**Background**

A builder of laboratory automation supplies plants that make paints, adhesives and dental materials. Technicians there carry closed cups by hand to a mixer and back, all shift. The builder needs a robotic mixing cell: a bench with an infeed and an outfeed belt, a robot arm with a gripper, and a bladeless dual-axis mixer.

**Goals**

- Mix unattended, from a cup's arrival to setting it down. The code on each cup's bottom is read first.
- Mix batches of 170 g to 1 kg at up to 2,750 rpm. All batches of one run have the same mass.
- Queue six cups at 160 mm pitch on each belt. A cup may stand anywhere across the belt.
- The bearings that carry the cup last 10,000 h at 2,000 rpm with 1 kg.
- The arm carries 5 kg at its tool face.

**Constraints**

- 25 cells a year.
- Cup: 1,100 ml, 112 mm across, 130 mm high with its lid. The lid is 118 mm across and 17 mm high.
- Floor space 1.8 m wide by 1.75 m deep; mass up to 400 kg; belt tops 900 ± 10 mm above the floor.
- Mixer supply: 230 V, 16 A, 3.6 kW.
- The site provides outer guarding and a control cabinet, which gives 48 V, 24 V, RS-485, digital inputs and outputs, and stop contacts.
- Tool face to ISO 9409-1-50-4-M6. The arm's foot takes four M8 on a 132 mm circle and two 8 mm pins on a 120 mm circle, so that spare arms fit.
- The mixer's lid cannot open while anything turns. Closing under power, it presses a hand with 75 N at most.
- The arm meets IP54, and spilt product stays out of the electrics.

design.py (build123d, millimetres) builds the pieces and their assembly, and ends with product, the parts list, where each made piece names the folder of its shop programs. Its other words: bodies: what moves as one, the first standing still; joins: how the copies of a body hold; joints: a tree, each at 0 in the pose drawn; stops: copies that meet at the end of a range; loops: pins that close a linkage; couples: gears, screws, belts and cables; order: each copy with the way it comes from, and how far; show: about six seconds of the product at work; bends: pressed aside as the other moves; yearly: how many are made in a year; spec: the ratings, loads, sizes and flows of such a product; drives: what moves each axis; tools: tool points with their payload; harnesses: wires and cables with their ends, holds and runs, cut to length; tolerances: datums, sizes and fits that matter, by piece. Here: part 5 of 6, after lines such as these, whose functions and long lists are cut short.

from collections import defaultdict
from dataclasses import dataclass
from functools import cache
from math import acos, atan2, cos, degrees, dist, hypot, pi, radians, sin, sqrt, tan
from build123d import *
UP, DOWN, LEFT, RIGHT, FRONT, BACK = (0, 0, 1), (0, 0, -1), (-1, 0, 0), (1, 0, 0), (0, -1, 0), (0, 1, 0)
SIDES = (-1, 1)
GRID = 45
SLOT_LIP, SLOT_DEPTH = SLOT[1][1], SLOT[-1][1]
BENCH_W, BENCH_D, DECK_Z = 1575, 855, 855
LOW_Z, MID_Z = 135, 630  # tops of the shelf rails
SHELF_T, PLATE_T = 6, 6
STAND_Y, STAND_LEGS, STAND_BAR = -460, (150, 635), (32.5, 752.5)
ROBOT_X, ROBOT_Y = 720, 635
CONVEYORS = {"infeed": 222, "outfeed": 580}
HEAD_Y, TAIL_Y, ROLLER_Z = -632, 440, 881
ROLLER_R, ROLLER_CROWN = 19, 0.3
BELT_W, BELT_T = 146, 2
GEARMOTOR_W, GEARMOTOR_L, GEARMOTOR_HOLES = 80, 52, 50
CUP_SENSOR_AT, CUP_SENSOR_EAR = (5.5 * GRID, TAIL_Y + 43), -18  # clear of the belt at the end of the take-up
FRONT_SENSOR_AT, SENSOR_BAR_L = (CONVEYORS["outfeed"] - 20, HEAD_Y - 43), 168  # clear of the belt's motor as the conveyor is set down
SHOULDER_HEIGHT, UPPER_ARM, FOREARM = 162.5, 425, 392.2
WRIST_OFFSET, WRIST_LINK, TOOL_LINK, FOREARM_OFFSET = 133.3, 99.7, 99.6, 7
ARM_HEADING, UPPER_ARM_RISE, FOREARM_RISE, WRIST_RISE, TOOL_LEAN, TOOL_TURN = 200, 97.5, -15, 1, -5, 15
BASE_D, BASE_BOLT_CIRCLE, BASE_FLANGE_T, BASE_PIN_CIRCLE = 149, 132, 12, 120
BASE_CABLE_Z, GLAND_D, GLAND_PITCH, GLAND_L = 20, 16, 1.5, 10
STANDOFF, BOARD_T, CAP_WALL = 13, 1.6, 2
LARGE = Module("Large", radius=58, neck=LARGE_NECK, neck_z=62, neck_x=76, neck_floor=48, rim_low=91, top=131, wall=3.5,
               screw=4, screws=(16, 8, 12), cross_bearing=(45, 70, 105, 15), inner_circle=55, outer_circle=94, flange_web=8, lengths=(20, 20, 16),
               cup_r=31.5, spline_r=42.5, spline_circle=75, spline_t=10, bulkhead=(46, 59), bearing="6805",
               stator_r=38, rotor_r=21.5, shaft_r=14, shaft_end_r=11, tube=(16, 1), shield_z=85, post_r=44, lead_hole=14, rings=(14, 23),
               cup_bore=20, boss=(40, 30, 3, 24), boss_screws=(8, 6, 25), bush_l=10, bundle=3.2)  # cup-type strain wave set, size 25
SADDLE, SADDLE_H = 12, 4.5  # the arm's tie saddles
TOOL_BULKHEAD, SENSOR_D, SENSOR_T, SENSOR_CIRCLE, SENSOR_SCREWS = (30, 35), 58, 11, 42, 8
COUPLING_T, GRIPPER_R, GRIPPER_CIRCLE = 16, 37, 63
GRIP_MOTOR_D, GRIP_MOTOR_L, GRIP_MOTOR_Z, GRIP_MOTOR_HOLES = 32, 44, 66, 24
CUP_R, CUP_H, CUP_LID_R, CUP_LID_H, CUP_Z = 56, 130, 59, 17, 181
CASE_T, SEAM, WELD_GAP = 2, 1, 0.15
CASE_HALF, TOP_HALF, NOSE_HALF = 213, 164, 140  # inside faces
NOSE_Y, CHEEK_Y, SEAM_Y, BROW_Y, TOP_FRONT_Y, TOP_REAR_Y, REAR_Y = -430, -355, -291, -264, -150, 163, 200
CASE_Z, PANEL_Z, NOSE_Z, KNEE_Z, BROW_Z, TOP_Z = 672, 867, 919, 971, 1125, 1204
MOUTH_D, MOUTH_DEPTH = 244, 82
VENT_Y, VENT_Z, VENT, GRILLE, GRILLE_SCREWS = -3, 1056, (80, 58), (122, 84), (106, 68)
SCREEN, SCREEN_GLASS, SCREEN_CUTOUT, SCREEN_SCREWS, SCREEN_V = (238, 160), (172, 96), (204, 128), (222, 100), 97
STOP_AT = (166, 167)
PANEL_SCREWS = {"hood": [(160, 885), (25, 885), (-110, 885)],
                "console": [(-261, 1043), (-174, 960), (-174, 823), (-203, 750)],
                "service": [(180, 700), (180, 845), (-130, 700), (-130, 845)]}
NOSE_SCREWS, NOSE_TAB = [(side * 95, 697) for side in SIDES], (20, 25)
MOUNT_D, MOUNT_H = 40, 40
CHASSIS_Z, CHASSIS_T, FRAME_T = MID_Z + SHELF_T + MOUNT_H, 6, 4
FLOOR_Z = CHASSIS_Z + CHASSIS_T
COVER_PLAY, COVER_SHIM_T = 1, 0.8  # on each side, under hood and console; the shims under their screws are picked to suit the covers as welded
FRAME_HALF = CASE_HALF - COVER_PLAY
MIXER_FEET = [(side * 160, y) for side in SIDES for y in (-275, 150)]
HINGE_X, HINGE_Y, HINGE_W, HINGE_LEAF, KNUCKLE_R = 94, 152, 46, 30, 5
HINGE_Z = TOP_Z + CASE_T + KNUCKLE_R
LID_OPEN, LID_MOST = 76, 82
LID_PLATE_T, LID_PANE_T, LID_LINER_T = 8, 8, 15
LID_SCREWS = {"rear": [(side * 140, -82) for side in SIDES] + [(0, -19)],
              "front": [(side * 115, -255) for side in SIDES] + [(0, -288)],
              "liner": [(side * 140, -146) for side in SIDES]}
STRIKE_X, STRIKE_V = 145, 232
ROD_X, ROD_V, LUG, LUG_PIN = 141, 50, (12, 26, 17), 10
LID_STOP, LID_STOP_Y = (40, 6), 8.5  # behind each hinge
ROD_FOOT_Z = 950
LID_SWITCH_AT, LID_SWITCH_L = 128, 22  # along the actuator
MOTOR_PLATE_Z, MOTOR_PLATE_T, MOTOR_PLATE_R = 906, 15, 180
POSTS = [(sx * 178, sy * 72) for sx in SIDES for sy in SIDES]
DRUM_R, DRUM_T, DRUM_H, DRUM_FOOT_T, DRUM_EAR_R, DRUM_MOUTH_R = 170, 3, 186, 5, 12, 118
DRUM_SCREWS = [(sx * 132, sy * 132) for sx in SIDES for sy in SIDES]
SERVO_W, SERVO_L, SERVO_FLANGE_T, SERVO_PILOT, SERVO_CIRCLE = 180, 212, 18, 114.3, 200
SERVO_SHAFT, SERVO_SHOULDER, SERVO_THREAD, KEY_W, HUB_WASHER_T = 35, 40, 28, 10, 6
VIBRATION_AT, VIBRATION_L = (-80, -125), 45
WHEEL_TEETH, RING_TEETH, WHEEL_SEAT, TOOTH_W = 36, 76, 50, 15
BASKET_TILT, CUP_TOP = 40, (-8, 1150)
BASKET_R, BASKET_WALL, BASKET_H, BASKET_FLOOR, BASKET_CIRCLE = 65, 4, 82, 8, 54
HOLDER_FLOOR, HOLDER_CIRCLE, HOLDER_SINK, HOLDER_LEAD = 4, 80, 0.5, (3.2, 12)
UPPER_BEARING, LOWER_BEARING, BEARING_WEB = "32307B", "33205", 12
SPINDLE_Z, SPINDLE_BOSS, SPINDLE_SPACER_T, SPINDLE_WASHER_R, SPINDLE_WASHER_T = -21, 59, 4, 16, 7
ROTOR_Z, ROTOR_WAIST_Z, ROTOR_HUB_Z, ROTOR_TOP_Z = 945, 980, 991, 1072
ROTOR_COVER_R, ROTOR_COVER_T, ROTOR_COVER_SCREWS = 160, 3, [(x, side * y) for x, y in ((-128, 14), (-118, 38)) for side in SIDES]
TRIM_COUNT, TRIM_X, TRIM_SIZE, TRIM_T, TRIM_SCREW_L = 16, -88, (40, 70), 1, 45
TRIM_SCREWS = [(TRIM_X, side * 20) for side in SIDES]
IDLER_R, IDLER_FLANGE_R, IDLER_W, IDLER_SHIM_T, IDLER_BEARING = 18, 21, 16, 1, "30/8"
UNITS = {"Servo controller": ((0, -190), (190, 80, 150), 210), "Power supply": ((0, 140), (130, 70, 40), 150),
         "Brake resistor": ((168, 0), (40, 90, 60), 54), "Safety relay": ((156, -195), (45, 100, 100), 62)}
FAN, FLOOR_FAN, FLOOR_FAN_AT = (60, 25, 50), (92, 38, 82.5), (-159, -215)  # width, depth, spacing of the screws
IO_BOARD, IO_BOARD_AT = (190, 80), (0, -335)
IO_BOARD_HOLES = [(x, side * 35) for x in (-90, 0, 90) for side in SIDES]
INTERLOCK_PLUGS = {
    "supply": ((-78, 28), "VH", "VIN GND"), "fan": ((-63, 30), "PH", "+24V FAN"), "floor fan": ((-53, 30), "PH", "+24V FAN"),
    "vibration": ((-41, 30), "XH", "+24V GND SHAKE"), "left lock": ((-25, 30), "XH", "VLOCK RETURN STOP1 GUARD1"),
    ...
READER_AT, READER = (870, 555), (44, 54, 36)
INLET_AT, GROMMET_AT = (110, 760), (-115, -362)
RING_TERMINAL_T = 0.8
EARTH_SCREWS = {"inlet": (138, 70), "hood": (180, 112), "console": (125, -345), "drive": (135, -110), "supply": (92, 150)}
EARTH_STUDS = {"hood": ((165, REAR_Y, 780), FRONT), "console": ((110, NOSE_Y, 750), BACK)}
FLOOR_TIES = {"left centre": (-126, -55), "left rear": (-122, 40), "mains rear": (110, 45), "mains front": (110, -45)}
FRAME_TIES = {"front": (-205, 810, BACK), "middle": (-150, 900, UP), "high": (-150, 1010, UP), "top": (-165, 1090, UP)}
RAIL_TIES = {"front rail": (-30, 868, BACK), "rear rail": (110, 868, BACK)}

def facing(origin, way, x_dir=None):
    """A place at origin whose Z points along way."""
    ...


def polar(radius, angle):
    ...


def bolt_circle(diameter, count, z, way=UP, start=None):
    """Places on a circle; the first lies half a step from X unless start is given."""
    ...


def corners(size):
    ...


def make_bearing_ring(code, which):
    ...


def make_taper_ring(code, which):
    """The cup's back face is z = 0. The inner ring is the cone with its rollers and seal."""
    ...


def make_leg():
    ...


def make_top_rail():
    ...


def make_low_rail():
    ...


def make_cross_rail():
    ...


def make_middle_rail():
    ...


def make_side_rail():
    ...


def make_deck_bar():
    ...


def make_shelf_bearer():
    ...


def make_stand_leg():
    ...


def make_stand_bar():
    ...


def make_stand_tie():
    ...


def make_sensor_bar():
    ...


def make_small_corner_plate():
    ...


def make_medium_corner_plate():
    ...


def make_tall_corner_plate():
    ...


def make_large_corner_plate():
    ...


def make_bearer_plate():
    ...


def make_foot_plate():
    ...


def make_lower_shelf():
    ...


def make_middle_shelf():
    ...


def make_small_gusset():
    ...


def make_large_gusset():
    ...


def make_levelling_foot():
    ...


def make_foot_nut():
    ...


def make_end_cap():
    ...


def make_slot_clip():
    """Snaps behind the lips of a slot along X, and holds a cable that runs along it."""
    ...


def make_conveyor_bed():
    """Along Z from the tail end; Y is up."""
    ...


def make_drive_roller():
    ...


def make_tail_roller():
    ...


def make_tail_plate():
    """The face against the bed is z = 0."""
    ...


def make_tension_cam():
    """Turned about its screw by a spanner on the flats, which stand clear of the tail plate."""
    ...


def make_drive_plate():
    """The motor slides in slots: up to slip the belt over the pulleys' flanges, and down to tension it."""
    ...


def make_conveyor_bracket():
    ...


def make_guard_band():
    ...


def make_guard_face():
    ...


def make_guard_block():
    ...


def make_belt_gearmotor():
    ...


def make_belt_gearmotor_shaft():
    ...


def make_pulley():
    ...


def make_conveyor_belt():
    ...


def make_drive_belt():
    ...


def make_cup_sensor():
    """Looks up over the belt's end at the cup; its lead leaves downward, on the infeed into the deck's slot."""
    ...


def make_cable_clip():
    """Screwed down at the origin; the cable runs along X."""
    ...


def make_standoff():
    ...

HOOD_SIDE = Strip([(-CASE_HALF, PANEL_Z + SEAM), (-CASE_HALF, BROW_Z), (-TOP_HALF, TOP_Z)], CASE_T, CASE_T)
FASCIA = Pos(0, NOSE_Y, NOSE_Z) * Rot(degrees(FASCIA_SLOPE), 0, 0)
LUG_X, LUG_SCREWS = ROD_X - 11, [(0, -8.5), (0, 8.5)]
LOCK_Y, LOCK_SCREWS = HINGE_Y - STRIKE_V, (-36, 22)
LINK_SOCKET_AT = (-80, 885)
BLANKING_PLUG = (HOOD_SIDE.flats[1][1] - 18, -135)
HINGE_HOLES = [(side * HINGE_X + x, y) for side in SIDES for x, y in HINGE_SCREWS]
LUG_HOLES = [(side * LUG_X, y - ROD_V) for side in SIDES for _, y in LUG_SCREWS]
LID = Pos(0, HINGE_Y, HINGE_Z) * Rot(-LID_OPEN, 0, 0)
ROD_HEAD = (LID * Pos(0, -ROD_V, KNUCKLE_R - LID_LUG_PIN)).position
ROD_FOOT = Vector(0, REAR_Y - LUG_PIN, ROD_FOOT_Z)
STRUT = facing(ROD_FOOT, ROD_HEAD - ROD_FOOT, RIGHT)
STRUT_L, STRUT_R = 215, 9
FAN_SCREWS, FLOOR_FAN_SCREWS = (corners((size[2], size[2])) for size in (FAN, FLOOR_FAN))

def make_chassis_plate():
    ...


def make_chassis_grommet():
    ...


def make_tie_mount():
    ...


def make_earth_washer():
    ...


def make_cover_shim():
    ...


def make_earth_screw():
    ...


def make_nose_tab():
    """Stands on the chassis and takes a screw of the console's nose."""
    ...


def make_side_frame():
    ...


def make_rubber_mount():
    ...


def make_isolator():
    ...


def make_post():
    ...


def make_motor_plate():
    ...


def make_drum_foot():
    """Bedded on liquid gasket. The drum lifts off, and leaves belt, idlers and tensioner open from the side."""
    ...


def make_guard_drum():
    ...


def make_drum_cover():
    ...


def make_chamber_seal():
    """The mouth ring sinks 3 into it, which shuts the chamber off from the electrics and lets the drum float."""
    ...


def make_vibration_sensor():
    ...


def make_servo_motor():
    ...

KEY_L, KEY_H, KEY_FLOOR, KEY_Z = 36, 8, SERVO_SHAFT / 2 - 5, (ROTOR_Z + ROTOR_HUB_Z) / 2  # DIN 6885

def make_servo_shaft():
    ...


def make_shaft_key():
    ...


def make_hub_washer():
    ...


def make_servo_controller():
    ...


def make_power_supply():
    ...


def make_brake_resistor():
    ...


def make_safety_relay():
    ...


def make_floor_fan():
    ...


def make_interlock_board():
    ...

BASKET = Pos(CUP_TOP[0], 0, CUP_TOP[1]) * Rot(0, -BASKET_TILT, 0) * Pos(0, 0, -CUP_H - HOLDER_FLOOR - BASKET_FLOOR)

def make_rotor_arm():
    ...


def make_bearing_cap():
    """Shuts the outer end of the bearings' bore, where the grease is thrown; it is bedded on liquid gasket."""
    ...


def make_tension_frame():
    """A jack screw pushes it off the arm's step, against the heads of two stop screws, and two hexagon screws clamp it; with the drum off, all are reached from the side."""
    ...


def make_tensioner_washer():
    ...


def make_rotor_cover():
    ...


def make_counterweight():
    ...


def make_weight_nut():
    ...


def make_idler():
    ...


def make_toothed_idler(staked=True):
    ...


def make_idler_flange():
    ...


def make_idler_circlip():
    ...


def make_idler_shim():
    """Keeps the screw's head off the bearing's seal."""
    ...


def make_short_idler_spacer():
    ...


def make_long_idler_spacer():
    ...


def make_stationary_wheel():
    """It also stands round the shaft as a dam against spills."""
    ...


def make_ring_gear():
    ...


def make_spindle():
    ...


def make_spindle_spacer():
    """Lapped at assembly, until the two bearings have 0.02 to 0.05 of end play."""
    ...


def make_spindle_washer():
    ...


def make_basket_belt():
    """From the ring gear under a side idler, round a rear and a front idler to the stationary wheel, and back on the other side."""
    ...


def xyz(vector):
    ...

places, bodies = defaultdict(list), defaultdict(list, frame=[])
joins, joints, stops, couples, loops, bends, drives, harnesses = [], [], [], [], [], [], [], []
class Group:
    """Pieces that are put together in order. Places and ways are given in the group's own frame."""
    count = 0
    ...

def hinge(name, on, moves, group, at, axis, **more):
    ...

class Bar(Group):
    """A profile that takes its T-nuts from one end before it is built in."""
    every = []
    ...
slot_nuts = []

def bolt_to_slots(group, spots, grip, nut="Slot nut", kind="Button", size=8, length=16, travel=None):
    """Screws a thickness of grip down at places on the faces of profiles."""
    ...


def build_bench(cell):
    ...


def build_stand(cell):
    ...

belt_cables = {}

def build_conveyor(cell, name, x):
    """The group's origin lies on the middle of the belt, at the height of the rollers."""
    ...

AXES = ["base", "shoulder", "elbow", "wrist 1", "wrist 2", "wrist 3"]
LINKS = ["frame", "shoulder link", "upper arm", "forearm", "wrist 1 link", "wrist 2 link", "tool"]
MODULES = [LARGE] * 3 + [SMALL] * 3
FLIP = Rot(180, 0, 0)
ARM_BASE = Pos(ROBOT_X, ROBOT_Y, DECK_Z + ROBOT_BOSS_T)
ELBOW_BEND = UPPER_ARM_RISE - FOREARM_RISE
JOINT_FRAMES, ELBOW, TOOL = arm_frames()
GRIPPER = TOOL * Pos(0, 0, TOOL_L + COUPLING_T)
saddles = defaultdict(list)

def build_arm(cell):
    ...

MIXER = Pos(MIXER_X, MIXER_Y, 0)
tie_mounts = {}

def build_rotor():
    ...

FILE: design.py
def build_chassis():
    mixer = Group("mixer", MIXER)
    weldment = Group("chassis", MIXER)
    floor, frames = weldment.put("Chassis plate", Pos(0, 0, CHASSIS_Z)), []
    for x in (-FRAME_HALF, FRAME_HALF - FRAME_T):
        frames.append(weldment.put("Side frame", facing((x, 0, 0), RIGHT, BACK), weld=floor))  # MIG, stitched inside
    tabs = [weldment.put("Nose tab", facing((x, NOSE_Y + COVER_PLAY + FRAME_T, FLOOR_Z), FRONT, RIGHT), weld=floor) for x, _ in NOSE_SCREWS]
    mixer.fit(weldment)
    for side, frame, tab, (nose_x, nose_z) in zip(SIDES, frames, tabs, NOSE_SCREWS):
        mixer.put("Cover shim", facing((nose_x, NOSE_Y + COVER_PLAY, nose_z), FRONT), FRONT, 10, glue=tab)
        for y, z in PANEL_SCREWS["hood"] + PANEL_SCREWS["console"] + [(VENT_Y + y, VENT_Z + z) for y, z in corners(GRILLE_SCREWS)]:
            mixer.put("Cover shim", facing((side * FRAME_HALF, y, z), (side, 0, 0)), (side, 0, 0), 10, glue=frame)
    mixer.along_axes("Rubber mount", [Pos(x, y, CHASSIS_Z - MOUNT_H) for x, y in MIXER_FEET], 20, DOWN)
    mixer.screws("Button", 8, 16, [Pos(x, y, FLOOR_Z) for x, y in MIXER_FEET])
    mixer.put("Floor fan", Pos(*FLOOR_FAN_AT, FLOOR_Z), travel=450)
    mixer.screws("Button", 4, 16, [Pos(*FLOOR_FAN_AT) * facing((x, y, CHASSIS_Z), DOWN) for x, y in FLOOR_FAN_SCREWS])
    for name, ((x, y), _, span) in UNITS.items():
        mixer.put(name, Pos(x, y, FLOOR_Z), travel=450)
        mixer.screws("Button", 4, 8, [Pos(x + side * span / 2, y, FLOOR_Z + 2) for side in SIDES])
    posts = [Pos(IO_BOARD_AT[0] + x, IO_BOARD_AT[1] + y, FLOOR_Z) for x, y in IO_BOARD_HOLES]
    mixer.along_axes("Standoff", posts, 20)
    mixer.put("Interlock board", Pos(*IO_BOARD_AT, FLOOR_Z + STANDOFF))
    mixer.screws("Button", 3, 8, [post * Pos(0, 0, STANDOFF + BOARD_T) for post in posts])
    for name, at in FLOOR_TIES.items():
        tie_mounts[name] = mixer.put("Tie mount", facing((*at, FLOOR_Z), UP, BACK), UP, 20, glue=floor)
    for side, hand, frame in zip(SIDES, ("left", "right"), frames):
        for name, (y, z, along) in (FRAME_TIES | RAIL_TIES if side > 0 else FRAME_TIES).items():
            tie_mounts[f"{hand} {name}"] = mixer.put("Tie mount", facing((side * (FRAME_HALF - FRAME_T), y, z), (-side, 0, 0), along), (-side, 0, 0), 10, glue=frame)
    mixer.along_axes("Earth washer", [Pos(*at, FLOOR_Z) for at in EARTH_SCREWS.values()], 20)
    mixer.along_axes("Earth screw", [Pos(*at, FLOOR_Z + 1 + RING_TERMINAL_T) for at in EARTH_SCREWS.values()], 20)
    mixer.put("Chassis grommet", Pos(*GROMMET_AT, FLOOR_Z), UP, 20, snap=floor)
    mixer.along_axes("Post", [Pos(x, y, FLOOR_Z) for x, y in POSTS], 60)
    mixer.screws("Cap", 8, 20, [facing((x, y, CHASSIS_Z), DOWN) for x, y in POSTS])
    mixer.along_axes("Isolator", [Pos(x, y, MOTOR_PLATE_Z - MOUNT_H) for x, y in POSTS], 30)

    drive = Group("mixer drive", MIXER)
    plate = drive.put("Motor plate", Pos(0, 0, MOTOR_PLATE_Z))
    wheel = drive.put("Stationary wheel", Pos(0, 0, MOTOR_PLATE_Z + MOTOR_PLATE_T), travel=220, press=plate)
    servo = drive.unit([("Servo motor", Pos(0, 0, MOTOR_PLATE_Z), None), ("Servo shaft", Pos(0, 0, MOTOR_PLATE_Z), "mixer rotor")], DOWN, 80)
    drive.screws("Cap", 12, 30, bolt_circle(SERVO_CIRCLE, 4, MOTOR_PLATE_Z - SERVO_FLANGE_T, DOWN))
    drive.along_axes("Vibration sensor", [facing((*VIBRATION_AT, MOTOR_PLATE_Z), DOWN, LEFT)], 30)
    drive.put("Shaft key", Pos(KEY_FLOOR, 0, KEY_Z), RIGHT, 20, "mixer rotor")
    drive.fit(build_rotor(), UP, 220)
    drive.put("Hub washer", Pos(0, 0, ROTOR_HUB_Z), UP, 160, "mixer rotor")
    drive.screws("Cap", 12, 30, [Pos(0, 0, ROTOR_HUB_Z + HUB_WASHER_T)], "mixer rotor", 180)
    belt = drive.in_place("Basket belt", Location(), "threaded", "mixer rotor")  # endless: it is laid round the idlers before the rotor goes on
    drive.put("Rotor cover", Pos(0, 0, ROTOR_TOP_Z), UP, 120, "mixer rotor")
    drive.screws("Button", 6, 12, [Pos(x, y, ROTOR_TOP_Z + ROTOR_COVER_T) for x, y in ROTOR_COVER_SCREWS], "mixer rotor", 120)
    for k in range(TRIM_COUNT):
        drive.put("Trim weight", Pos(0, 0, ROTOR_TOP_Z + ROTOR_COVER_T + k * TRIM_T), UP, 120, "mixer rotor")
    drive.screws("Button", 8, TRIM_SCREW_L, [Pos(x, y, ROTOR_TOP_Z + ROTOR_COVER_T + TRIM_COUNT * TRIM_T) for x, y in TRIM_SCREWS], "mixer rotor", 120)
    drive.put("Basket", BASKET, Plane(BASKET).z_dir, 200, "basket")
    drive.screws("Sunk", 6, 20, [BASKET * spot for spot in bolt_circle(BASKET_CIRCLE, 6, BASKET_FLOOR)], "basket", 200)
    drive.put("Cup holder", BASKET * Pos(0, 0, BASKET_FLOOR), Plane(BASKET).z_dir, 200, "basket")
    drive.screws("Sunk", 4, 8, [BASKET * spot for spot in bolt_circle(HOLDER_CIRCLE, 3, BASKET_FLOOR + HOLDER_FLOOR - HOLDER_SINK)], "basket", 200)
    drum = Group("drum", MIXER * Pos(0, 0, MOTOR_PLATE_Z + MOTOR_PLATE_T))
    foot = drum.put("Drum foot")
    wall = drum.put("Guard drum", Pos(0, 0, DRUM_FOOT_T), weld=foot)  # MIG, all round outside
    top = drum.put("Drum cover", Pos(0, 0, DRUM_FOOT_T + DRUM_H), weld=wall)
    drive.fit(drum, UP, 260)
    drive.screws("Cap", 8, 16, [Pos(x, y, MOTOR_PLATE_Z + MOTOR_PLATE_T + DRUM_FOOT_T) for x, y in DRUM_SCREWS])
    drive.put("Chamber seal", Pos(0, 0, MOTOR_PLATE_Z + MOTOR_PLATE_T + DRUM_FOOT_T + DRUM_H + DRUM_T), glue=top)
    mixer.fit(drive, UP, 450)
    mixer.screws("Cap", 8, 25, [Pos(x, y, MOTOR_PLATE_Z + MOTOR_PLATE_T) for x, y in POSTS])
    vent = facing((FRAME_T - FRAME_HALF, VENT_Y, VENT_Z), RIGHT, BACK)
    mixer.put("Fan", vent, UP, 120)
    mixer.screws("Sunk", 4, 12, [vent * facing((x, y, -FRAME_T), DOWN) for x, y in FAN_SCREWS])

    hinge("mixer", "frame", "mixer rotor", mixer, (0, 0, MOTOR_PLATE_Z), UP)
    hinge("basket", "mixer rotor", "basket", mixer, (BASKET * Pos(0, 0, SPINDLE_Z)).position, Plane(BASKET).z_dir)
    couples.append({"follows": "basket", "drive": "mixer", "ratio": -WHEEL_TEETH / RING_TEETH, "between": ["Ring gear-1", wheel], "belt": belt})
    drives.append({"joint": "mixer", "by": servo, "rated": 10.5, "peak": 30, "speed": 2750 * 6, "brake": True})  # the brake keeps the loading angle
    return mixer


def build_lid():
    lid = Group("lid", MIXER * LID, "lid")
    under, top = KNUCKLE_R, KNUCKLE_R + LID_PLATE_T + LID_PANE_T
    lid.put("Lid pane", Pos(0, 0, under + LID_PLATE_T))
    lid.put("Lid front plate", Pos(0, 0, under), DOWN)
    lid.put("Lid rear plate", Pos(0, 0, under), DOWN)
    lid.put("Lid liner", Pos(0, 0, under + LID_PLATE_T - LID_LINER_T), DOWN)
    lid.screws("Button", 5, 16, [Pos(x, y, top) for x, y in LID_SCREWS["front"] + LID_SCREWS["rear"]])
    lid.along_axes("Lid lug", [facing((side * LUG_X, -ROD_V, under), DOWN, RIGHT) for side in SIDES], 30)
    lid.screws("Button", 5, 25, [Pos(x, y, top) for x, y in LUG_HOLES])
    lid.screws("Button", 5, 20, [Pos(x, y, top) for x, y in LID_SCREWS["liner"]])
    lid.along_axes("Strike pin", [Pos(side * STRIKE_X, -STRIKE_V, under) for side in SIDES], 20, DOWN)
    return lid


def fit_earth_stud(group, name, sheet):
    at, way = EARTH_STUDS[name]
    group.put("Earth stud", facing(at, way), way, 20, weld=sheet)  # stud-welded before coating
    for piece, z in (("Earth washer", 1), ("Nut", 2 + RING_TERMINAL_T)):
        group.along_axes(piece, [facing(at, way) * Pos(0, 0, z)], 20)


def build_hood():
    hood = Group("hood", MIXER)
    shell = hood.put("Hood", Rot(0, 0, 90))
    left = hood.put("Left hood side", way=LEFT, weld=shell)  # TIG corner seams
    hood.put("Right hood side", Rot(0, 0, 180), RIGHT, weld=shell)
    hood.put("Mouth ring", Pos(0, 0, TOP_Z - MOUTH_DEPTH), DOWN, 200, weld=shell)
    for side in SIDES:
        stop = hood.put("Lid stop", Pos(side * HINGE_X, HINGE_Y + LID_STOP_Y, TOP_Z + CASE_T), weld=shell)  # TIG, behind and at the ends
    stops.append({"joint": "lid", "at": LID_MOST - LID_OPEN, "between": ["Lid rear plate-1", stop]})
    fit_earth_stud(hood, "hood", shell)
    plug = HOOD_SIDE.planes[1].location * Pos(*BLANKING_PLUG, CASE_T)
    hood.put("Blanking plug", plug, Plane(plug).z_dir, 20, snap=left)
    inlet, socket = (facing((x, REAR_Y + CASE_T, z), BACK, LEFT) for x, z in (INLET_AT, LINK_SOCKET_AT))
    hood.put("Mains inlet", inlet, BACK)
    hood.screws("Button", 5, 12, [inlet * Pos(side * 23, 0, 3) for side in SIDES])
    hood.along_axes("Nut", [inlet * Pos(side * 23, 0, -CASE_T) * FLIP for side in SIDES], 50)
    hood.put("Link socket", socket, BACK)
    hood.along_axes("Socket nut", [socket * Pos(0, 0, -CASE_T) * FLIP], 20)
    for side in SIDES:
        hood.put("Lid lock", Pos(side * STRIKE_X, LOCK_Y, TOP_Z), DOWN)
        hood.screws("Button", 4, 10, [Pos(side * STRIKE_X, LOCK_Y + y, TOP_Z + CASE_T) for y in LOCK_SCREWS])
        hood.unit([("Hinge fixed leaf", Pos(side * HINGE_X, HINGE_Y, HINGE_Z), None), ("Hinge moving leaf", LID * Pos(side * HINGE_X, 0), "lid")])
        foot = facing((side * LUG_X, REAR_Y, ROD_FOOT_Z), FRONT, RIGHT)
        hood.put("Rod lug", foot, FRONT)
        hood.screws("Button", 5, 12, [foot * Pos(x, y, -CASE_T) * FLIP for x, y in LUG_SCREWS])
    hood.screws("Sunk", 5, 12, [Pos(x, HINGE_Y + y, HINGE_Z - 1.5) for x, y in HINGE_HOLES])
    hood.along_axes("Nut", [facing((x, HINGE_Y + y, TOP_Z), DOWN) for x, y in HINGE_HOLES], 20)
    along = Plane(STRUT).z_dir
    for side, name, hand in zip(SIDES, ("Gas spring", "Lid actuator"), ("Left", "Right")):
        tube, rod, offset = name.lower(), f"{name.lower()} rod", Vector(side * ROD_X, 0, 0)
        strut = Group("strut", MIXER)
        parts = strut.unit([(name, Pos(offset) * STRUT, tube), (f"{name} rod", facing(ROD_HEAD + offset, along, RIGHT), rod)])
        strut.put(f"{hand} rod boot", way=along, travel=170, glue=shell)  # bedded on PU sealant
        bends.extend([f"{hand} rod boot-1", part] for part in parts)
        hood.fit(strut)
        hood.steps[-1] = {"put": hood.steps[-1]["put"], "path": [[0, 0, -6], [0, -30, 0], [0, 0, -600]]}
        hood.along_axes("Rod pivot", [facing(ROD_FOOT + (side * (LUG_X + LUG[0] / 2), 0, 0), (side, 0, 0))], 22)
        hinge(tube, "frame", tube, hood, ROD_FOOT + offset, RIGHT)
        joints.append({"name": rod, "type": "slide", "on": tube, "moves": rod, "at": hood.point(*(ROD_FOOT + offset + along * STRUT_L)), "axis": hood.way(along), "range": [-57, 3]})
        loops.append({"between": [rod, "lid"], "at": hood.point(*(ROD_HEAD + offset)), "axis": list(RIGHT)})
    hood.put("Lid switch", Pos(ROD_X, 0) * STRUT * Pos(0, 0, LID_SWITCH_AT), RIGHT, 25, tube, snap=parts[0])
    hood.fit(build_lid(), Plane(LID).z_dir, 60)
    hood.screws("Sunk", 5, 10, [LID * facing((x, y, 1.5), DOWN) for x, y in HINGE_HOLES], "lid", 12)
    hood.along_axes("Rod pivot", [facing(ROD_HEAD + (side * (LUG_X + LUG[0] / 2), 0, 0), (side, 0, 0)) for side in SIDES], 22, body="lid")
    hinge("lid", "frame", "lid", hood, (0, HINGE_Y, HINGE_Z), LEFT, range=[-LID_OPEN, LID_MOST - LID_OPEN])
    # Opening: the rated torque holds up to the open lid, and the peak for the shut one; the brake is the actuator's self-locking screw
    drives.append({"joint": "lid", "by": parts, "rated": 8, "peak": 18, "speed": 80, "brake": True})
    return hood


def build_console():
    console = Group("console", MIXER)
    wrap = console.put("Console", Rot(90, 0, 0))
    console.put("Fascia", FASCIA, Plane(FASCIA).z_dir, weld=wrap)  # TIG corner seams
    fit_earth_stud(console, "console", wrap)
    console.frame = MIXER * FASCIA * Pos(0, 0, CASE_T)
    console.unit([("Touchscreen", Pos(0, SCREEN_V), None), ("Touchscreen glass", Pos(0, SCREEN_V, 1), None)])
    console.screws("Button", 4, 8, [facing((x, SCREEN_V + y, -CASE_T), DOWN) for x, y in corners(SCREEN_SCREWS)])
    console.put("Stop legend", Pos(*STOP_AT))
    console.unit([("Stop switch", Pos(*STOP_AT), None), ("Stop button", Pos(*STOP_AT, 22), None)])
    console.along_axes("Stop nut", [facing((*STOP_AT, -CASE_T), DOWN)], 45)
    return console


def build_mixer(cell):
    def panel_screws(panel):
        face = (FRAME_HALF if panel == "service" else CASE_HALF) + CASE_T
        spots = [facing((side * face, y, z), (side, 0, 0)) for side in SIDES for y, z in PANEL_SCREWS[panel]]
        if panel in EARTH_STUDS:
            mixer.screws("Button", 4, 8, spots)
        else:  # serrated washers earth it through its coat
            mixer.along_axes("Panel washer", spots, 20)
            mixer.screws("Button", 4, 8, [spot * Pos(0, 0, 1) for spot in spots])

    mixer = build_chassis()
    mixer.fit(build_hood(), UP, 550)
    panel_screws("hood")
    for side in SIDES:
        vent = facing((side * (CASE_HALF + CASE_T), VENT_Y, VENT_Z), (side, 0, 0), BACK)
        mixer.along_axes("Vent grille", [vent], 20)
        mixer.screws("Button", 4, 10, [vent * Pos(x, y, CASE_T) for x, y in corners(GRILLE_SCREWS)])
    mixer.fit(build_console(), FRONT, 300)
    panel_screws("console")
    mixer.screws("Button", 4, 8, [facing((x, NOSE_Y - CASE_T, z), FRONT) for x, z in NOSE_SCREWS])
    for x, way in ((-FRAME_HALF - CASE_T, LEFT), (FRAME_HALF, RIGHT)):
        mixer.put("Service panel", facing((x, 0, 0), RIGHT, BACK), way, 20)
    panel_screws("service")
    cell.put("Code reader", Pos(*READER_AT, MID_Z + SHELF_T))
    cell.screws("Button", 4, 8, [Pos(READER_AT[0] + side * (READER[0] / 2 + 10), READER_AT[1], MID_Z + SHELF_T + 2) for side in SIDES])
    cell.fit(mixer, UP, 250)
    cell.screws("Button", 8, 16, [MIXER * facing((x, y, MID_Z), DOWN) for x, y in MIXER_FEET], travel=120)


def load_slots():
    """Slides every T-nut into its profile from the nearer end, the deepest first."""
    for bar, nut, place in sorted(slot_nuts, key=lambda entry: abs(entry[2].position.Z - entry[0].length / 2)):
        z = place.position.Z
        bar.put(nut, place, UP if z > bar.length / 2 else DOWN, round(min(z, bar.length - z)) + GRID)


cell = Group("cell")
build_bench(cell)
build_stand(cell)
for sensor_place, sensor_way in ((Pos(*CUP_SENSOR_AT, DECK_Z), BACK), (Pos(*FRONT_SENSOR_AT, DECK_Z) * Rot(0, 0, 180), FRONT)):
    cell.put("Cup sensor", sensor_place, sensor_way)
    bolt_to_slots(cell, [sensor_place * Pos(0, CUP_SENSOR_EAR)], 3, "Shelf slot nut", "Button", 6, 12)
for belt_name, belt_x in CONVEYORS.items():
    build_conveyor(cell, belt_name, belt_x)
build_mixer(cell)
build_arm(cell)
load_slots()
cell.unit([(name, GRIPPER * Pos(0, 0, CUP_Z), "tool") for name in ("Cup", "Cup lid")], Plane(GRIPPER).z_dir, 25)
cell.steps[-1]["aside"] = {copy: xyz(Plane(GRIPPER).x_dir * side * 2 * pi) for jaw, side in (("jaw", 1), ("second jaw", -1)) for copy in bodies[jaw]}


# ---------------------------------------------------------------- Wiring
# 48 V, 8 A (12 A peak) and RS-485 come from the arm's control box through the base plug and pass from driver to driver, by latching Micro-Fit plugs.
#   The four wires are fine-stranded and twisted together, A opposite B. At each joint a grommet grips them at the board, and a tie beyond a slack loop.
#   At their ratings each wrist takes 1.6 A and the tool 1.3 A.
#   Each driver works its motor through the motor leads; its brake switch and both encoders sit on the board.
#   The force sensor at the end of the chain makes 24 V, 3 A (6 A for 1 s) for the tool socket (0.6 A) and the gripper motor: 1.7 A rated,
#   and 4.6 A for the moment of a full grip, which its self-locking gear then holds.
# 230 V, 16 A (3.6 kW at a power factor of 0.98) comes through the inlet's 20 A breaker, on 4 mm2, to the servo controller (mixer motor, its encoder and brake,
#   brake resistor) and to the power supply. The inlet's earth goes alone to a screw in the chassis; drive, supply, hood and console each have a screw of their own there.
# 24 V, fused at 3 A, goes from the power supply to the interlock board, and on to safety relay, both fans, vibration sensor, lid switch, touchscreen and code reader,
#   and in turn to the motor's brake (through the servo controller) or to locks and lid actuator.
# Each of the safety relay's two channels runs through the stop button and, by the link socket, through a contact of the arm's control box, which also resets it.
#   Two of its contacts go back by the link socket, free of potential, and stop arm and belts.
#   The other two feed the lid actuator and, through the lock contacts, the controller's safe stop 1: it brakes the rotor, then removes torque and drops the brake.
# Both poles of the lock coils pass through the controller's safe standstill contacts, so the board can't free the lid while the rotor turns.
# The lid switch tells the board, and by the link the arm's control box, that the lid is open: only then may the arm enter, and a broken wire bars it.
# Locks, lid actuator, lid switch and link socket are plugged, so that the hood lifts off and leaves the looms on the chassis.
# 24 V, 2 A for each belt motor, with its run and speed signals, comes from the control box, which also reads the infeed's cup sensor.
#   The outfeed's cup sensor plugs into that belt's motor and stops it; the speed signal tells the control box.
MICRO_FIT_AMPS = {"AWG18": 8.5, "AWG20": 7, "AWG22": 5}  # a contact's rating goes by its wire
DATA_NETS = {"A": "white", "B": "blue", "GND": "black"}


def spot(frame, *at):
    return [round(value, 2) for value in (frame * Pos(*at)).position]


def heading(frame, way):
    return xyz((frame * Pos(*way)).position - frame.position)


def place_of(copy):
    name, number = copy.rsplit("-", 1)
    return places[name][int(number) - 1]


def terminal(copy, by, at, out, row=RIGHT, **more):
    """An end on a bought unit, in the unit's own coordinates."""
    frame = place_of(copy)
    return {"on": copy, "by": by, "at": spot(frame, *at), "out": heading(frame, out), "row": heading(frame, row), **more}


def clip(copy):
    frame = place_of(copy)
    return {"by": copy, "at": spot(frame, *((0, 0, 8) if "Slot" in copy else (0, -12, 5.5))), "along": heading(frame, RIGHT)}


def wires(start, end, *cores):
    """Cores (net, wire, amps), pin to pin."""
    return [[net, f"{start}.{pin}", f"{end}.{pin}", wire, amps] for pin, (net, wire, amps) in enumerate(cores, 1)]


def cable(kind, diameter, start, end, *cores):
    return [{"kind": kind, "d": diameter, "from": start, "to": end,
             "cores": [[net, str(pin), str(pin), wire.split()[-1], amps] for pin, (net, wire, amps) in enumerate(cores, 1)]}]


def covered(cover, *via):
    return {"via": list(via), "cover": cover}


def bus(rail, size, amps):
    return (rail, f"{size} red", amps), ("GND", f"{size} black", amps), ("A", "AWG26 PTFE flex white", 0.1), ("B", "AWG26 PTFE flex blue", 0.1)

def harness(name, after, ends, runs, wires=(), holds=(), cables=()):
    harnesses.append({"name": name, "after": after, "ends": ends, "holds": dict(holds), "runs": runs, "wires": list(wires), "cables": list(cables)})


def wire_arm():
    def of_joint(k, piece):
        return f"{MODULES[k].name} {piece}-{k % 3 + 1}"

    def socket(k, ref):
        return {"board": of_joint(k, "driver board"), "ref": ref, "out": heading(JOINT_FRAMES[k], RIGHT), "fitted_in_place": True, "keyed": "either will do: both bus sockets are wired alike"}

    def guide(k):
        return {"guide": {"by": of_joint(k, "wire guide"), "at": spot(JOINT_FRAMES[k], 0, 0, MODULES[k].board_z), "along": heading(JOINT_FRAMES[k], UP)}}

    def ties(body):
        return {f"tie {n}": {"tie": copy, "at": spot(place_of(copy), 0, 0, SADDLE_H + LARGE.bundle / 2), "along": heading(place_of(copy), RIGHT)}
                for n, copy in enumerate(saddles[body], 1)}

    def down_tube(k, length):
        """From the socket over to the grommet, and from there with a free length through the joint."""
        j, frame = MODULES[k], JOINT_FRAMES[k]
        lead, arch = (27, [(-5, 0, 10)]) if j is LARGE else (36, [(2, 11, 7), (6, 6, 13), (1, 1, 11)])
        return [lead, *(spot(frame, x, y, j.board_z + z) for x, y, z in arch), "guide", length, *(spot(frame, 0, 0, z) for z in (j.neck_z, -4))]

    def slack_loop(k):
        """From the middle of a neck round to its tie."""
        j, r = MODULES[k], 0.72 * MODULES[k].neck.room
        way = ((16, 0, 0), (9, -0.35, 0.35), (8, -0.85, 0.3), (8, -0.85, -0.55), (7, -0.1, -1), (6, 0.55, -0.65))
        return [*(spot(JOINT_FRAMES[k], j.neck_floor + x, r * y, j.neck_z + r * z) for x, y, z in way), "tie 1"]

    def up_neck(k, length):
        j = MODULES[k]
        return [length, *(spot(JOINT_FRAMES[k], j.neck_floor + x, 8, z) for x, z in ((4, j.shield_top + 2), (2, j.board_z - 2)))]

    def joined(group):
        return next(step["put"][0] for step in cell.steps if step.get("put", [""])[0].startswith(f"@{group}"))

    def link(title, ends, way, holds, gauge, amps):
        """Tied while its saddles lie open, and threaded and plugged as the next unit is joined on."""
        ends = {name: end | ({"amps": MICRO_FIT_AMPS[gauge], "after": joined(title)} if "board" in end else {}) for name, end in zip(("from", "to"), ends)}
        holds = {name: hold | ({"after": joined(title)} if name == "guide" else {}) for name, hold in holds.items()}
        harness(f"Bus to {title}", list(holds.values())[-1]["tie"], ends, [covered("twisted", "from", *way, "to")], wires("from", "to", *bus("+48V", f"{gauge} PTFE flex", amps)), holds)

    cores = bus("+48V", "AWG18 PTFE flex", 8)
    harness("Base cable", joined("base"),
            {"driver": socket(0, "J2") | {"amps": MICRO_FIT_AMPS["AWG18"]}, "strip": {"by": "strip", "at": spot(ARM_BASE, BASE_D / 2 - 35, 0, BASE_CABLE_Z), "along": list(RIGHT)},
             "plug": terminal("Base plug-1", "M23", (0, 0, 0), DOWN, drawn="Base plug-1")},
            [covered("twisted", "driver", *down_tube(0, 225), spot(ARM_BASE, -8, 0, 45), "strip"), ["strip", 35, "gland", 175, spot(ARM_BASE, 160, 8, BASE_CABLE_Z), "plug"]],
            wires("driver", "strip", *cores), guide(0) | {"gland": {"by": "Base gland-1", "at": spot(ARM_BASE, BASE_D / 2, 0, BASE_CABLE_Z), "along": list(RIGHT)}},
            cable("4x1 screened robot cable, twisted pairs", 9, "strip", "plug", *cores))
    # From each driver to the next: the two sockets, the way, its holds, wire and amps
    runs = [("J1", "J2", [*down_tube(1, 261), *slack_loop(0), *up_neck(0, 46)][::-1], guide(1) | ties(LINKS[1]), "AWG18", 8),
            ("J1", "J1", [*up_neck(1, 50)[::-1], "tie 1", 285, "tie 2", *up_neck(2, 50)], ties("upper arm"), "AWG18", 8),
            ("J2", "J1", [*down_tube(2, 235), spot(ELBOW, 5, 0, 20), spot(ELBOW, 35, 0, 8), "tie 1", 280, "tie 2", *up_neck(3, 46)], guide(2) | ties("forearm"), "AWG18", 6.1),
            ("J2", "J1", [*down_tube(3, 205), *slack_loop(4), *up_neck(4, 40)], guide(3) | ties(LINKS[4]), "AWG20", 4.5),
            ("J2", "J1", [*down_tube(4, 186), *slack_loop(5), *up_neck(5, 40)], guide(4) | ties(LINKS[5]), "AWG22", 2.9)]
    for k, (start, end, *run) in enumerate(runs):
        link(AXES[k + 1], (socket(k, start), socket(k + 1, end)), *run)
    for k, (frame, j) in enumerate(zip(JOINT_FRAMES, MODULES)):
        size, amps, contact, length = ("AWG18 silicone", 8, 8.5, 42) if j is LARGE else ("AWG22 PTFE", 2, 3, 37)
        leads = terminal(of_joint(k, "stator"), "lead", (j.stator_r - 2.5, 0, j.stator_h), (0.85, 0, 0.53), BACK)
        harness(f"Motor of {AXES[k]}", of_joint(k, "driver board"), {"motor": leads, "driver": socket(k, "J3") | {"amps": contact}},
                [["motor", length, spot(frame, j.stator_r + 4, 0, j.shield_top - 1.5), spot(frame, j.board_r - 1.5, -7, j.board_z - 4), "driver"]],
                wires("motor", "driver", *((phase, f"{size} {colour}", amps) for phase, colour in zip("UVW", ("brown", "grey", "yellow")))))
    loop = [spot(TOOL, *at) for at in ((-2, 0, 12), (-11, -5, 15), (-10, -17, 15), (3, -21, 16), (16, -14, 18))]
    link("tool", (socket(5, "J2"), terminal("Force sensor-1", "lead", (4, 0, -3), DOWN, BACK)),
         [*down_tube(5, 165), *loop, "tie 1", 45, spot(TOOL, 14, 13, 19), spot(TOOL, 5, 8, 21)], guide(5) | ties("tool"), "AWG22", 1.3)
    signals = [(net, f"AWG28 PTFE {colour}", 0.1) for net, colour in (("AI3", "white"), ("AI2", "brown"), ("DI1", "green"), ("DI0", "yellow"))]
    power = [(net, f"AWG28 PTFE {colour}", 0.6) for net, colour in (("+24V", "grey"), ("DO1", "pink"), ("DO0", "blue"), ("GND", "red"))]
    harness("Tool socket", "Force sensor-1",
            {"socket": terminal("Tool socket-1", "lead", (0, 0, -8), DOWN, pitch=0.8), "sensor": terminal("Force sensor-1", "JST SH 8", (-9, 0, -3), DOWN, BACK, fitted_in_place=True)},
            [["socket", 25, "sensor"]], wires("socket", "sensor", *signals, *power))
    harness("Gripper", "Force sensor-1",
            {"sensor": terminal("Force sensor-1", "JST PA 4", (0, 0, SENSOR_T), UP), "motor": terminal("Gripper motor-1", "JST PA 4", (0, 0, -GRIP_MOTOR_L), DOWN)},
            [covered("twisted", "sensor", 85, *(spot(GRIPPER, *polar(9, 90 * k), 4 * k - 9) for k in range(5)), "motor")], wires("sensor", "motor", *bus("+24V", "AWG22 PTFE flex", 1.7)))


def wire_mixer():
    def at(*point):
        return spot(MIXER, *point)

    def socket(name):
        return {"board": "Interlock board-1", "ref": f"J{list(INTERLOCK_PLUGS).index(name) + 1}", "keyed": "by series and poles; like sockets are wired alike"}

    def ties(kind, height):
        return {name: {"tie": copy, "at": spot(place_of(copy), 0, 0, height), "along": heading(place_of(copy), RIGHT)}
                for name, copy in tie_mounts.items() if name.startswith(kind)}

    def branch(name, size, amps, apart=()):
        nets = INTERLOCK_PLUGS[name][2].split()
        colours = {"VIN": "red", "+24V": "red", "VLOCK": "red", "GND": "black", "A": "white", "B": "blue", "STOP1": "yellow", "STOP2": "orange",
                   "GUARD1": "violet", "GUARD2": "grey", "MID1": "violet", "MID2": "grey", "LID1": "pink"}
        cores = wires(f"to {name}", name, *((net, f"{size} {colours.get(net, 'brown')}", amps) for net in nets))
        return [core for core in cores if core[0] not in apart]

    def data_pair(name):
        """RS-485 as a cable of its own; its drain wire takes the screen to ground."""
        pins = {net: str(INTERLOCK_PLUGS[name][2].split().index(net) + 1) for net in DATA_NETS}
        return [{"kind": "3x0.14 screened cable, twisted pair and drain", "d": 4, "from": f"to {name}", "to": name,
                 "cores": [[net, pins[net], pins[net], colour, 1 if net == "GND" else 0.1] for net, colour in DATA_NETS.items()]}]

    def mains(start, end, amps):
        return wires(start, end, ("L", "4 mm2 brown", amps), ("N", "4 mm2 blue", amps))

    def earth(name, after, end, toward, length, *way):
        screw = {"on": f"Earth screw-{list(EARTH_SCREWS).index(name) + 1}", "by": "ring M5", "at": at(*EARTH_SCREWS[name], FLOOR_Z + 1), "out": list(toward), "row": list(UP)}
        harness(f"Earth of {name}", after, {"chassis": screw, name: end}, [["chassis", length, *way, name]], [["PE", "chassis.1", f"{name}.1", "4 mm2 green-yellow"]])

    def earth_stud(number):
        return terminal(f"Earth stud-{number}", "ring M5", (0, 0, 2), UP, UP) | {"out": list(DOWN)}

    def lock(number):
        return terminal(f"Lid lock-{number}", "JST XH 4", (0, sum(LOCK_SCREWS) / 2 - 36, -24), FRONT)

    def fork(side):
        return {"fork": {"at": at(side * 110, -280, 770), "along": [side, 0, 0]}}

    drive, (_, depth, height) = "Servo controller-1", UNITS["Servo controller"][1]
    drive_in, hood_on = "Fan-1", "Vent grille-1"
    harness("Mains", hood_on,
            {"inlet": terminal("Mains inlet-1", "ferrule", (5, -15, -40), DOWN, pitch=10), "drive": terminal(drive, "ferrule", (70, depth / 2, 30), BACK, pitch=7.6)},
            [["inlet", 145, "mains rear", 92, "mains front", 120, "drive"]], mains("inlet", "drive", 16), ties("mains", 8.5))
    earth("inlet", hood_on, terminal("Mains inlet-1", "ferrule", (-10, -15, -40), DOWN), BACK, 125, at(140, 110, 725))
    earth("hood", hood_on, earth_stud(1), BACK, 135)
    earth("console", "Interlock board-1", earth_stud(2), FRONT, 148)
    earth("drive", "Chassis grommet-1", terminal(drive, "ferrule", (86, depth / 2, 12), BACK), LEFT, 62)
    earth("supply", "Chassis grommet-1", terminal("Power supply-1", "ferrule", (65, -25, 25), RIGHT, BACK), RIGHT, 100)
    harness("Supply mains", hood_on,
            {"inlet": terminal("Mains inlet-1", "spade 6.3", (0, 15, -40), DOWN, pitch=10), "supply": terminal("Power supply-1", "ferrule", (45, -20, 40), UP, pitch=7.6)},
            [["inlet", 130, at(80, 110, 775), "supply"]], mains("inlet", "supply", 0.5))
    harness("Mixer motor", drive_in,
            {"drive": terminal(drive, "ferrule", (0, 0, height), UP, pitch=7.6), "motor": terminal("Servo motor-1", "lead", (0, -SERVO_W / 2, -32), FRONT)},
            [covered("braid", "drive", 130, "motor")],
            wires("drive", "motor", *((net, f"2.5 mm2 {colour}", amps) for net, colour, amps in (("U", "brown", 13), ("V", "black", 13), ("W", "grey", 13), ("PE", "green-yellow", 0)))))
    harness("Mixer encoder", drive_in,
            {"drive": terminal(drive, "JST XH 4", (-20, depth / 2, 55), BACK), "motor": terminal("Servo motor-1", "lead", (0, -SERVO_W / 2, 20 - SERVO_L), FRONT)},
            [covered("twisted", "drive", 75, "motor")], wires("drive", "motor", *bus("+5V", "AWG24", 0.2)))
    harness("Mixer brake", drive_in,
            {"drive": terminal(drive, "JST VH 2", (-20, depth / 2, 100), BACK), "motor": terminal("Servo motor-1", "lead", (0, -SERVO_W / 2, 70 - SERVO_L), FRONT)},
            [covered("twisted", "drive", 70, "motor")], wires("drive", "motor", ("BRAKE+", "AWG22 red", 1), ("BRAKE-", "AWG22 black", 1)))
    harness("Brake resistor", "Brake resistor-1",
            {"drive": terminal(drive, "ferrule", (80, depth / 2, 70), BACK, pitch=7.6), "resistor": terminal("Brake resistor-1", "lead", (-20, -30, 50), LEFT, BACK)},
            [["drive", 145, at(115, -70, 740), "resistor"]], wires("drive", "resistor", ("DC+", "1.5 mm2 silicone red", 2), ("BR", "1.5 mm2 silicone white", 2)))
    ends = {"supply": terminal("Power supply-1", "ferrule", (-65, 0, 20), LEFT, BACK, pitch=7.6), "fan": terminal("Fan-1", "lead", (-FAN[0] / 2, 0, 6), LEFT, UP),
            "vibration": terminal("Vibration sensor-1", "lead", (11, 0, VIBRATION_L - 8), RIGHT, UP),
            "left lock": lock(1), "link": terminal("Link socket-1", "JST PHD 2x6", (0, 0, -12), DOWN)}
    harness("Left loom", hood_on, ends | {f"to {name}": socket(name) for name in ends},
            [*([f"to {name}", length, "fork"] for name, length in zip(ends, (80, 95, 110, 125, 130))),
             covered("ties", "fork", 140, "left front", 230, at(-140, -130, 730), "left centre", 100, "left rear", 130, "supply"),
             covered("sleeve", "left rear", 275, at(-110, 115, 800), "link"),
             covered("ties", "left front", 120, "left middle", 113, "left high", 85, "left top", 135, "left lock"),
             ["left high", 145, "fan"], covered("sleeve", "left front", 170, "vibration")],
            branch("supply", "AWG20", 3) + branch("fan", "AWG24", 0.1) + branch("vibration", "AWG24", 0.1) + branch("left lock", "AWG24", 0.2) + branch("link", "AWG24", 0.1, DATA_NETS),
            fork(-1) | ties("left", 9), data_pair("link"))
    ends = {"right lock": lock(2), "actuator": terminal("Lid actuator-1", "JST XH 2", (14, 0, 45), RIGHT, UP),
            "lid switch": terminal("Lid switch-1", "JST PH 3", (STRUT_R + 9, 0, LID_SWITCH_L / 2), RIGHT, UP)}
    harness("Right loom", hood_on, ends | {f"to {name}": socket(name) for name in ends},
            [*([f"to {name}", length, "fork"] for name, length in zip(ends, (100, 85, 90))),
             covered("ties", "fork", 140, "right front", 120, "right middle", 113, "right high", 85, "right top", 135, "right lock"),
             ["right front", 195, "right front rail", 143, "right rear rail", 180, "actuator"], covered("sleeve", "right rear rail", 265, "lid switch")],
            branch("right lock", "AWG24", 0.2) + branch("actuator", "AWG22 silicone", 0.9) + branch("lid switch", "AWG24 silicone", 0.1), fork(1) | ties("right", 7))
    harness("Servo control", "Interlock board-1", {"to servo": socket("servo"), "servo": terminal(drive, "pluggable 3.81 9", (21, -depth / 2, 100), FRONT)},
            [covered("sleeve", "to servo", 120, "servo")], branch("servo", "AWG24", 1, DATA_NETS), cables=data_pair("servo"))
    for title, name, end, cover, size, length, amps in (
            ("Safety relay", "relay", terminal("Safety relay-1", "pluggable 3.81 15", (0, -50, 45), FRONT, UP), "ties", "AWG24", 180, 0.9),
            ("Floor fan", "floor fan", terminal("Floor fan-1", "lead", (30, -FLOOR_FAN[0] / 2, 30), FRONT), "twisted", "AWG24", 110, 0.5),
            ("Console screen", "screen", terminal("Touchscreen-1", "pluggable 3.81 4", (0, -30, -30), DOWN), "twisted", "AWG24", 300, 0.5),
            ("Console stop", "stop", terminal("Stop switch-1", "ferrule", (0, 0, -40), DOWN, pitch=5), "twisted", "AWG22", 425, 0.1)):
        harness(title, "Interlock board-1", {f"to {name}": socket(name), name: end}, [covered(cover, f"to {name}", length, name)], branch(name, size, amps))
    harness("Code reader", "Chassis grommet-1", {"board": socket("reader"), "reader": terminal("Code reader-1", "lead", (0, -READER[1] / 2, 8), FRONT)},
            [["board", 275, at(GROMMET_AT[0] + 30, GROMMET_AT[1], 760), at(*GROMMET_AT, 720), at(*GROMMET_AT, CHASSIS_Z), "shelf", 365, "reader"]],
            holds={"shelf": {"by": "tape", "on": "Middle shelf-1", "at": at(-200, GROMMET_AT[1] + 15, MID_Z + SHELF_T + 2.5), "along": [-0.9, 0.44, 0]}},
            cables=cable("4x0.14 screened cable", 4.5, "board", "reader", *bus("+24V", "", 0.15)))


def wire_conveyor(name, motor, clips):
    x, holds = CONVEYORS[name], {f"clip {k}": clip(copy) for k, copy in enumerate(clips, 1)}
    last = holds[f"clip {len(clips)}"]["at"]
    cores = (("+24V", "brown", 2), ("GND", "blue", 2), ("RUN", "black", 0.1), ("SPEED", "white", 0.1))
    harness(f"Motor of {name}", clips[-1],
            {"motor": terminal(motor, "lead", (GEARMOTOR_W / 2, 25, 10 - GEARMOTOR_L), RIGHT, UP), "box": {"by": "open", "at": [last[0], BENCH_D, last[2] - 5], "out": list(FRONT)}},
            [["motor", 350, [x + 15, STAND_Y, 790], "clip 1", 131, "clip 2", 295, [last[0], 0, 798], "clip 3", 322, "clip 4", 322, "clip 5", 107, "box"]],
            holds=holds, cables=cable("4x0.5 cable", 6, "motor", "box", *cores))


def wire_cup_sensor():
    (x, y), floor = CUP_SENSOR_AT, DECK_Z - SLOT_DEPTH + 2
    bar = next(bar.profile for bar in Bar.every if bar.holds(Pos(x, y, DECK_Z)))
    harness("Cup sensor", "Cup sensor-1",
            {"sensor": terminal("Cup sensor-1", "lead", (0, 6, 0), (0, 0.9, -0.44)), "box": {"by": "open", "at": [x, BENCH_D, DECK_Z + 2.5], "out": list(FRONT)}},
            [["sensor", 58, "near", 100, "middle", 100, "far", 113, [x, BENCH_D - GRID, DECK_Z + 2.5], "box"]],
            holds={name: {"by": "tape", "on": bar, "at": [x, y + along, floor], "along": list(BACK)} for name, along in (("near", 62), ("middle", 162), ("far", 262))},
            cables=cable("3x0.14 cable", 3.5, "sensor", "box", ("+24V", "brown", 0.05), ("GND", "blue", 0.05), ("CUP", "black", 0.05)))
    motor, clips = belt_cables["outfeed"]
    harness("Front cup sensor", clips[-1],
            {"sensor": terminal("Cup sensor-2", "lead", (0, 6, 0), DOWN), "motor": terminal(motor, "JST PH 3", (-26, 0, -GEARMOTOR_L), DOWN, BACK)},
            [["sensor", 132, [FRONT_SENSOR_AT[0], FRONT_SENSOR_AT[1] - 7, 800], "motor"]],
            cables=cable("3x0.14 cable", 3.5, "sensor", "motor", ("+24V", "brown", 0.05), ("GND", "blue", 0.05), ("STOP", "black", 0.05)))


wire_arm()
wire_mixer()
wire_cup_sensor()
for belt_name, belt_cable in belt_cables.items():
    wire_conveyor(belt_name, *belt_cable)


def reach(cup_top, tilt=0, turn=0):
    """The six joint values that bring the cup's top to a point, leaning by tilt as the basket does."""
    tool = Vector(sin(radians(tilt)), 0, -cos(radians(tilt)))
    x, y, z = Vector(cup_top) - tool * (TOOL_LINK + COUPLING_T + CUP_Z) - ARM_BASE.position - (0, 0, SHOULDER_HEIGHT)
    out = sqrt(x * x + y * y - WRIST_OFFSET ** 2)
    swing = (degrees(atan2(y, x) + atan2(WRIST_OFFSET, out)) - ARM_HEADING) % 360
    lean = 90 - tool.get_angle(Vector(*polar(1, ARM_HEADING + swing - 90)))
    wrist = 90 + degrees(atan2(tool.Z, tool.dot(Vector(*polar(1, ARM_HEADING + swing)))))
    u, v, _ = Vector(out, z) - polar(WRIST_LINK, wrist)
    bend = acos((u * u + v * v - UPPER_ARM ** 2 - FOREARM ** 2) / (2 * UPPER_ARM * FOREARM))
    upper = degrees(atan2(v, u) + atan2(FOREARM * sin(bend), UPPER_ARM + FOREARM * cos(bend)))
    values = (swing, upper - UPPER_ARM_RISE, degrees(bend) - ELBOW_BEND, wrist - upper + degrees(bend) - WRIST_RISE + FOREARM_RISE, TOOL_LEAN - lean, turn - TOOL_TURN)
    return {axis: round(value, 2) for axis, value in zip(AXES, values)}


def over_infeed(lift):
    return reach((CONVEYORS["infeed"], TAIL_Y - 70, ROLLER_Z + ROLLER_R + BELT_T + CUP_H + lift))


def over_basket(drawn_out, lift=0):
    top = (MIXER * BASKET * Pos(0, 0, BASKET_FLOOR + HOLDER_FLOOR + CUP_H + drawn_out)).position
    return reach(top + (0, 0, lift), BASKET_TILT, 90)


show = [{"move": {"lid": -LID_OPEN, "infeed": 720, "outfeed": -720, **over_infeed(100)}, "seconds": 1.5},
        {"move": {"mixer": 360, **over_infeed(0.5)}, "seconds": 0.6, "steady": True},
        {"move": {"mixer": 720, "gripper": 80}, "seconds": 0.4, "steady": True},
        {"move": {"mixer": 1080, "gripper": 0}, "seconds": 0.4, "steady": True},
        {"move": {"mixer": 1440, **over_infeed(280)}, "seconds": 0.7, "steady": True},
        {"move": {"lid": 0, **reach((ROBOT_X, 150, 1400), 0, 45)}, "seconds": 1.5},
        {"move": reach((*READER_AT, 1400), 0, 90), "seconds": 0.8},
        {"move": over_basket(80, 170), "seconds": 0.8},
        {"move": over_basket(80, 85), "seconds": 0.3, "steady": True},
        *({"move": over_basket(drawn_out), "seconds": 0.2, "steady": True} for drawn_out in (80, 60, 40, 20, 0.5)),
        {"move": {"gripper": 60}, "seconds": 0.5}]


def copies(name, piece):
    return [place * piece for place in places[name]]


if __name__ == "__main__":
    assembly = Compound(children=[
        *copies("Low rail", make_low_rail()),  # Low rail
        *copies("Cross rail", make_cross_rail()),  # Cross rail
        *copies("Bearer plate", make_bearer_plate()),  # Bearer plate
        *copies("Leg", make_leg()),  # Leg
        *copies("Small gusset", make_small_gusset()),  # Small gusset
        *copies("Lower shelf", make_lower_shelf()),  # Lower shelf
        *copies("Side rail", make_side_rail()),  # Side rail
        *copies("Middle rail", make_middle_rail()),  # Middle rail
        *copies("Large corner plate", make_large_corner_plate()),  # Large corner plate
        *copies("Tall corner plate", make_tall_corner_plate()),  # Tall corner plate
        *copies("Shelf bearer", make_shelf_bearer()),  # Shelf bearer
        *copies("Middle shelf", make_middle_shelf()),  # Middle shelf
        *copies("Top rail", make_top_rail()),  # Top rail
        *copies("Medium corner plate", make_medium_corner_plate()),  # Medium corner plate
        *copies("Small corner plate", make_small_corner_plate()),  # Small corner plate
        *copies("Foot plate", make_foot_plate()),  # Foot plate
        *copies("Levelling foot", make_levelling_foot()),  # Levelling foot
        *copies("Foot nut", make_foot_nut()),  # Foot nut
        *copies("Deck bar", make_deck_bar()),  # Deck bar
        *copies("Stand tie", make_stand_tie()),  # Stand tie
        *copies("Stand leg", make_stand_leg()),  # Stand leg
        *copies("Large gusset", make_large_gusset()),  # Large gusset
        *copies("Stand bar", make_stand_bar()),  # Stand bar
        *copies("Sensor bar", make_sensor_bar()),  # Sensor bar
        *copies("End cap", make_end_cap()),  # End cap
        *copies("Cup sensor", make_cup_sensor()),  # Cup sensor
        *copies("Conveyor bed", make_conveyor_bed()),  # Conveyor bed
        *copies("Drive roller", make_drive_roller()),  # Drive roller
        *copies("Tail roller", make_tail_roller()),  # Tail roller
        *copies("Conveyor belt", make_conveyor_belt()),  # Conveyor belt
        *copies("Tail plate", make_tail_plate()),  # Tail plate
        *copies("Tension cam", make_tension_cam()),  # Tension cam
        *copies("Drive plate", make_drive_plate()),  # Drive plate
        *copies("Guard block", make_guard_block()),  # Guard block
        *copies("Belt gearmotor", make_belt_gearmotor()),  # Belt gearmotor
        *copies("Belt gearmotor shaft", make_belt_gearmotor_shaft()),  # Belt gearmotor shaft
        *copies("Pulley", make_pulley()),  # Pulley
        *copies("Drive belt", make_drive_belt()),  # Drive belt
        *copies("Guard band", make_guard_band()),  # Guard band
        *copies("Guard face", make_guard_face()),  # Guard face
        *copies("Conveyor bracket", make_conveyor_bracket()),  # Conveyor bracket
        *copies("Cable clip", make_cable_clip()),  # Cable clip
        *copies("Slot clip", make_slot_clip()),  # Slot clip
        *copies("Chassis plate", make_chassis_plate()),  # Chassis plate
        *copies("Side frame", make_side_frame()),  # Side frame
        *copies("Nose tab", make_nose_tab()),  # Nose tab
        *copies("Cover shim", make_cover_shim()),  # Cover shim
        *copies("Rubber mount", make_rubber_mount()),  # Rubber mount
        *copies("Servo controller", make_servo_controller()),  # Servo controller
        *copies("Power supply", make_power_supply()),  # Power supply
        *copies("Brake resistor", make_brake_resistor()),  # Brake resistor
        *copies("Safety relay", make_safety_relay()),  # Safety relay
        *copies("Floor fan", make_floor_fan()),  # Floor fan
        *copies("Standoff", make_standoff()),  # Standoff
        *copies("Interlock board", make_interlock_board()),  # Interlock board
        *copies("Tie mount", make_tie_mount()),  # Tie mount
        *copies("Earth washer", make_earth_washer()),  # Earth washer
        *copies("Earth screw", make_earth_screw()),  # Earth screw
        *copies("Chassis grommet", make_chassis_grommet()),  # Chassis grommet
        *copies("Post", make_post()),  # Post
        *copies("Isolator", make_isolator()),  # Isolator
        *copies("Motor plate", make_motor_plate()),  # Motor plate
        *copies("Guard drum", make_guard_drum()),  # Guard drum
        *copies("Drum foot", make_drum_foot()),  # Drum foot
        *copies("Drum cover", make_drum_cover()),  # Drum cover
        *copies("Chamber seal", make_chamber_seal()),  # Chamber seal
        *copies("Vibration sensor", make_vibration_sensor()),  # Vibration sensor
        *copies("Stationary wheel", make_stationary_wheel()),  # Stationary wheel
        *copies("Servo motor", make_servo_motor()),  # Servo motor
        *copies("Servo shaft", make_servo_shaft()),  # Servo shaft
        *copies("Shaft key", make_shaft_key()),  # Shaft key
        *copies("Rotor arm", make_rotor_arm()),  # Rotor arm
        *copies("Spindle bearing inner", make_taper_ring(UPPER_BEARING, "inner")),  # Spindle bearing inner
        *copies("Lower spindle bearing inner", make_taper_ring(LOWER_BEARING, "inner")),  # Lower spindle bearing inner
        *copies("Spindle bearing outer", make_taper_ring(UPPER_BEARING, "outer")),  # Spindle bearing outer
        *copies("Lower spindle bearing outer", make_taper_ring(LOWER_BEARING, "outer")),  # Lower spindle bearing outer
        *copies("Spindle", make_spindle()),  # Spindle
        *copies("Spindle washer", make_spindle_washer()),  # Spindle washer
        *copies("Spindle spacer", make_spindle_spacer()),  # Spindle spacer
        *copies("Bearing cap", make_bearing_cap()),  # Bearing cap
        *copies("Tension frame", make_tension_frame()),  # Tension frame
        *copies("Tensioner washer", make_tensioner_washer()),  # Tensioner washer
        *copies("Idler", make_idler()),  # Idler
        *copies("Toothed idler", make_toothed_idler()),  # Toothed idler
        *copies("Idler flange", make_idler_flange()),  # Idler flange
        *copies("Idler circlip", make_idler_circlip()),  # Idler circlip
        *copies("Idler shim", make_idler_shim()),  # Idler shim
        *copies("Long idler spacer", make_long_idler_spacer()),  # Long idler spacer
        *copies("Idler bearing inner", make_bearing_ring(IDLER_BEARING, "inner")),  # Idler bearing inner
        *copies("Idler bearing outer", make_bearing_ring(IDLER_BEARING, "outer")),  # Idler bearing outer
        *copies("Short idler spacer", make_short_idler_spacer()),  # Short idler spacer
        *copies("Counterweight", make_counterweight()),  # Counterweight
        *copies("Weight nut", make_weight_nut()),  # Weight nut
        *copies("Ring gear", make_ring_gear()),  # Ring gear
        *copies("Hub washer", make_hub_washer()),  # Hub washer
        *copies("Basket belt", make_basket_belt()),  # Basket belt
        *copies("Rotor cover", make_rotor_cover()),  # Rotor cover
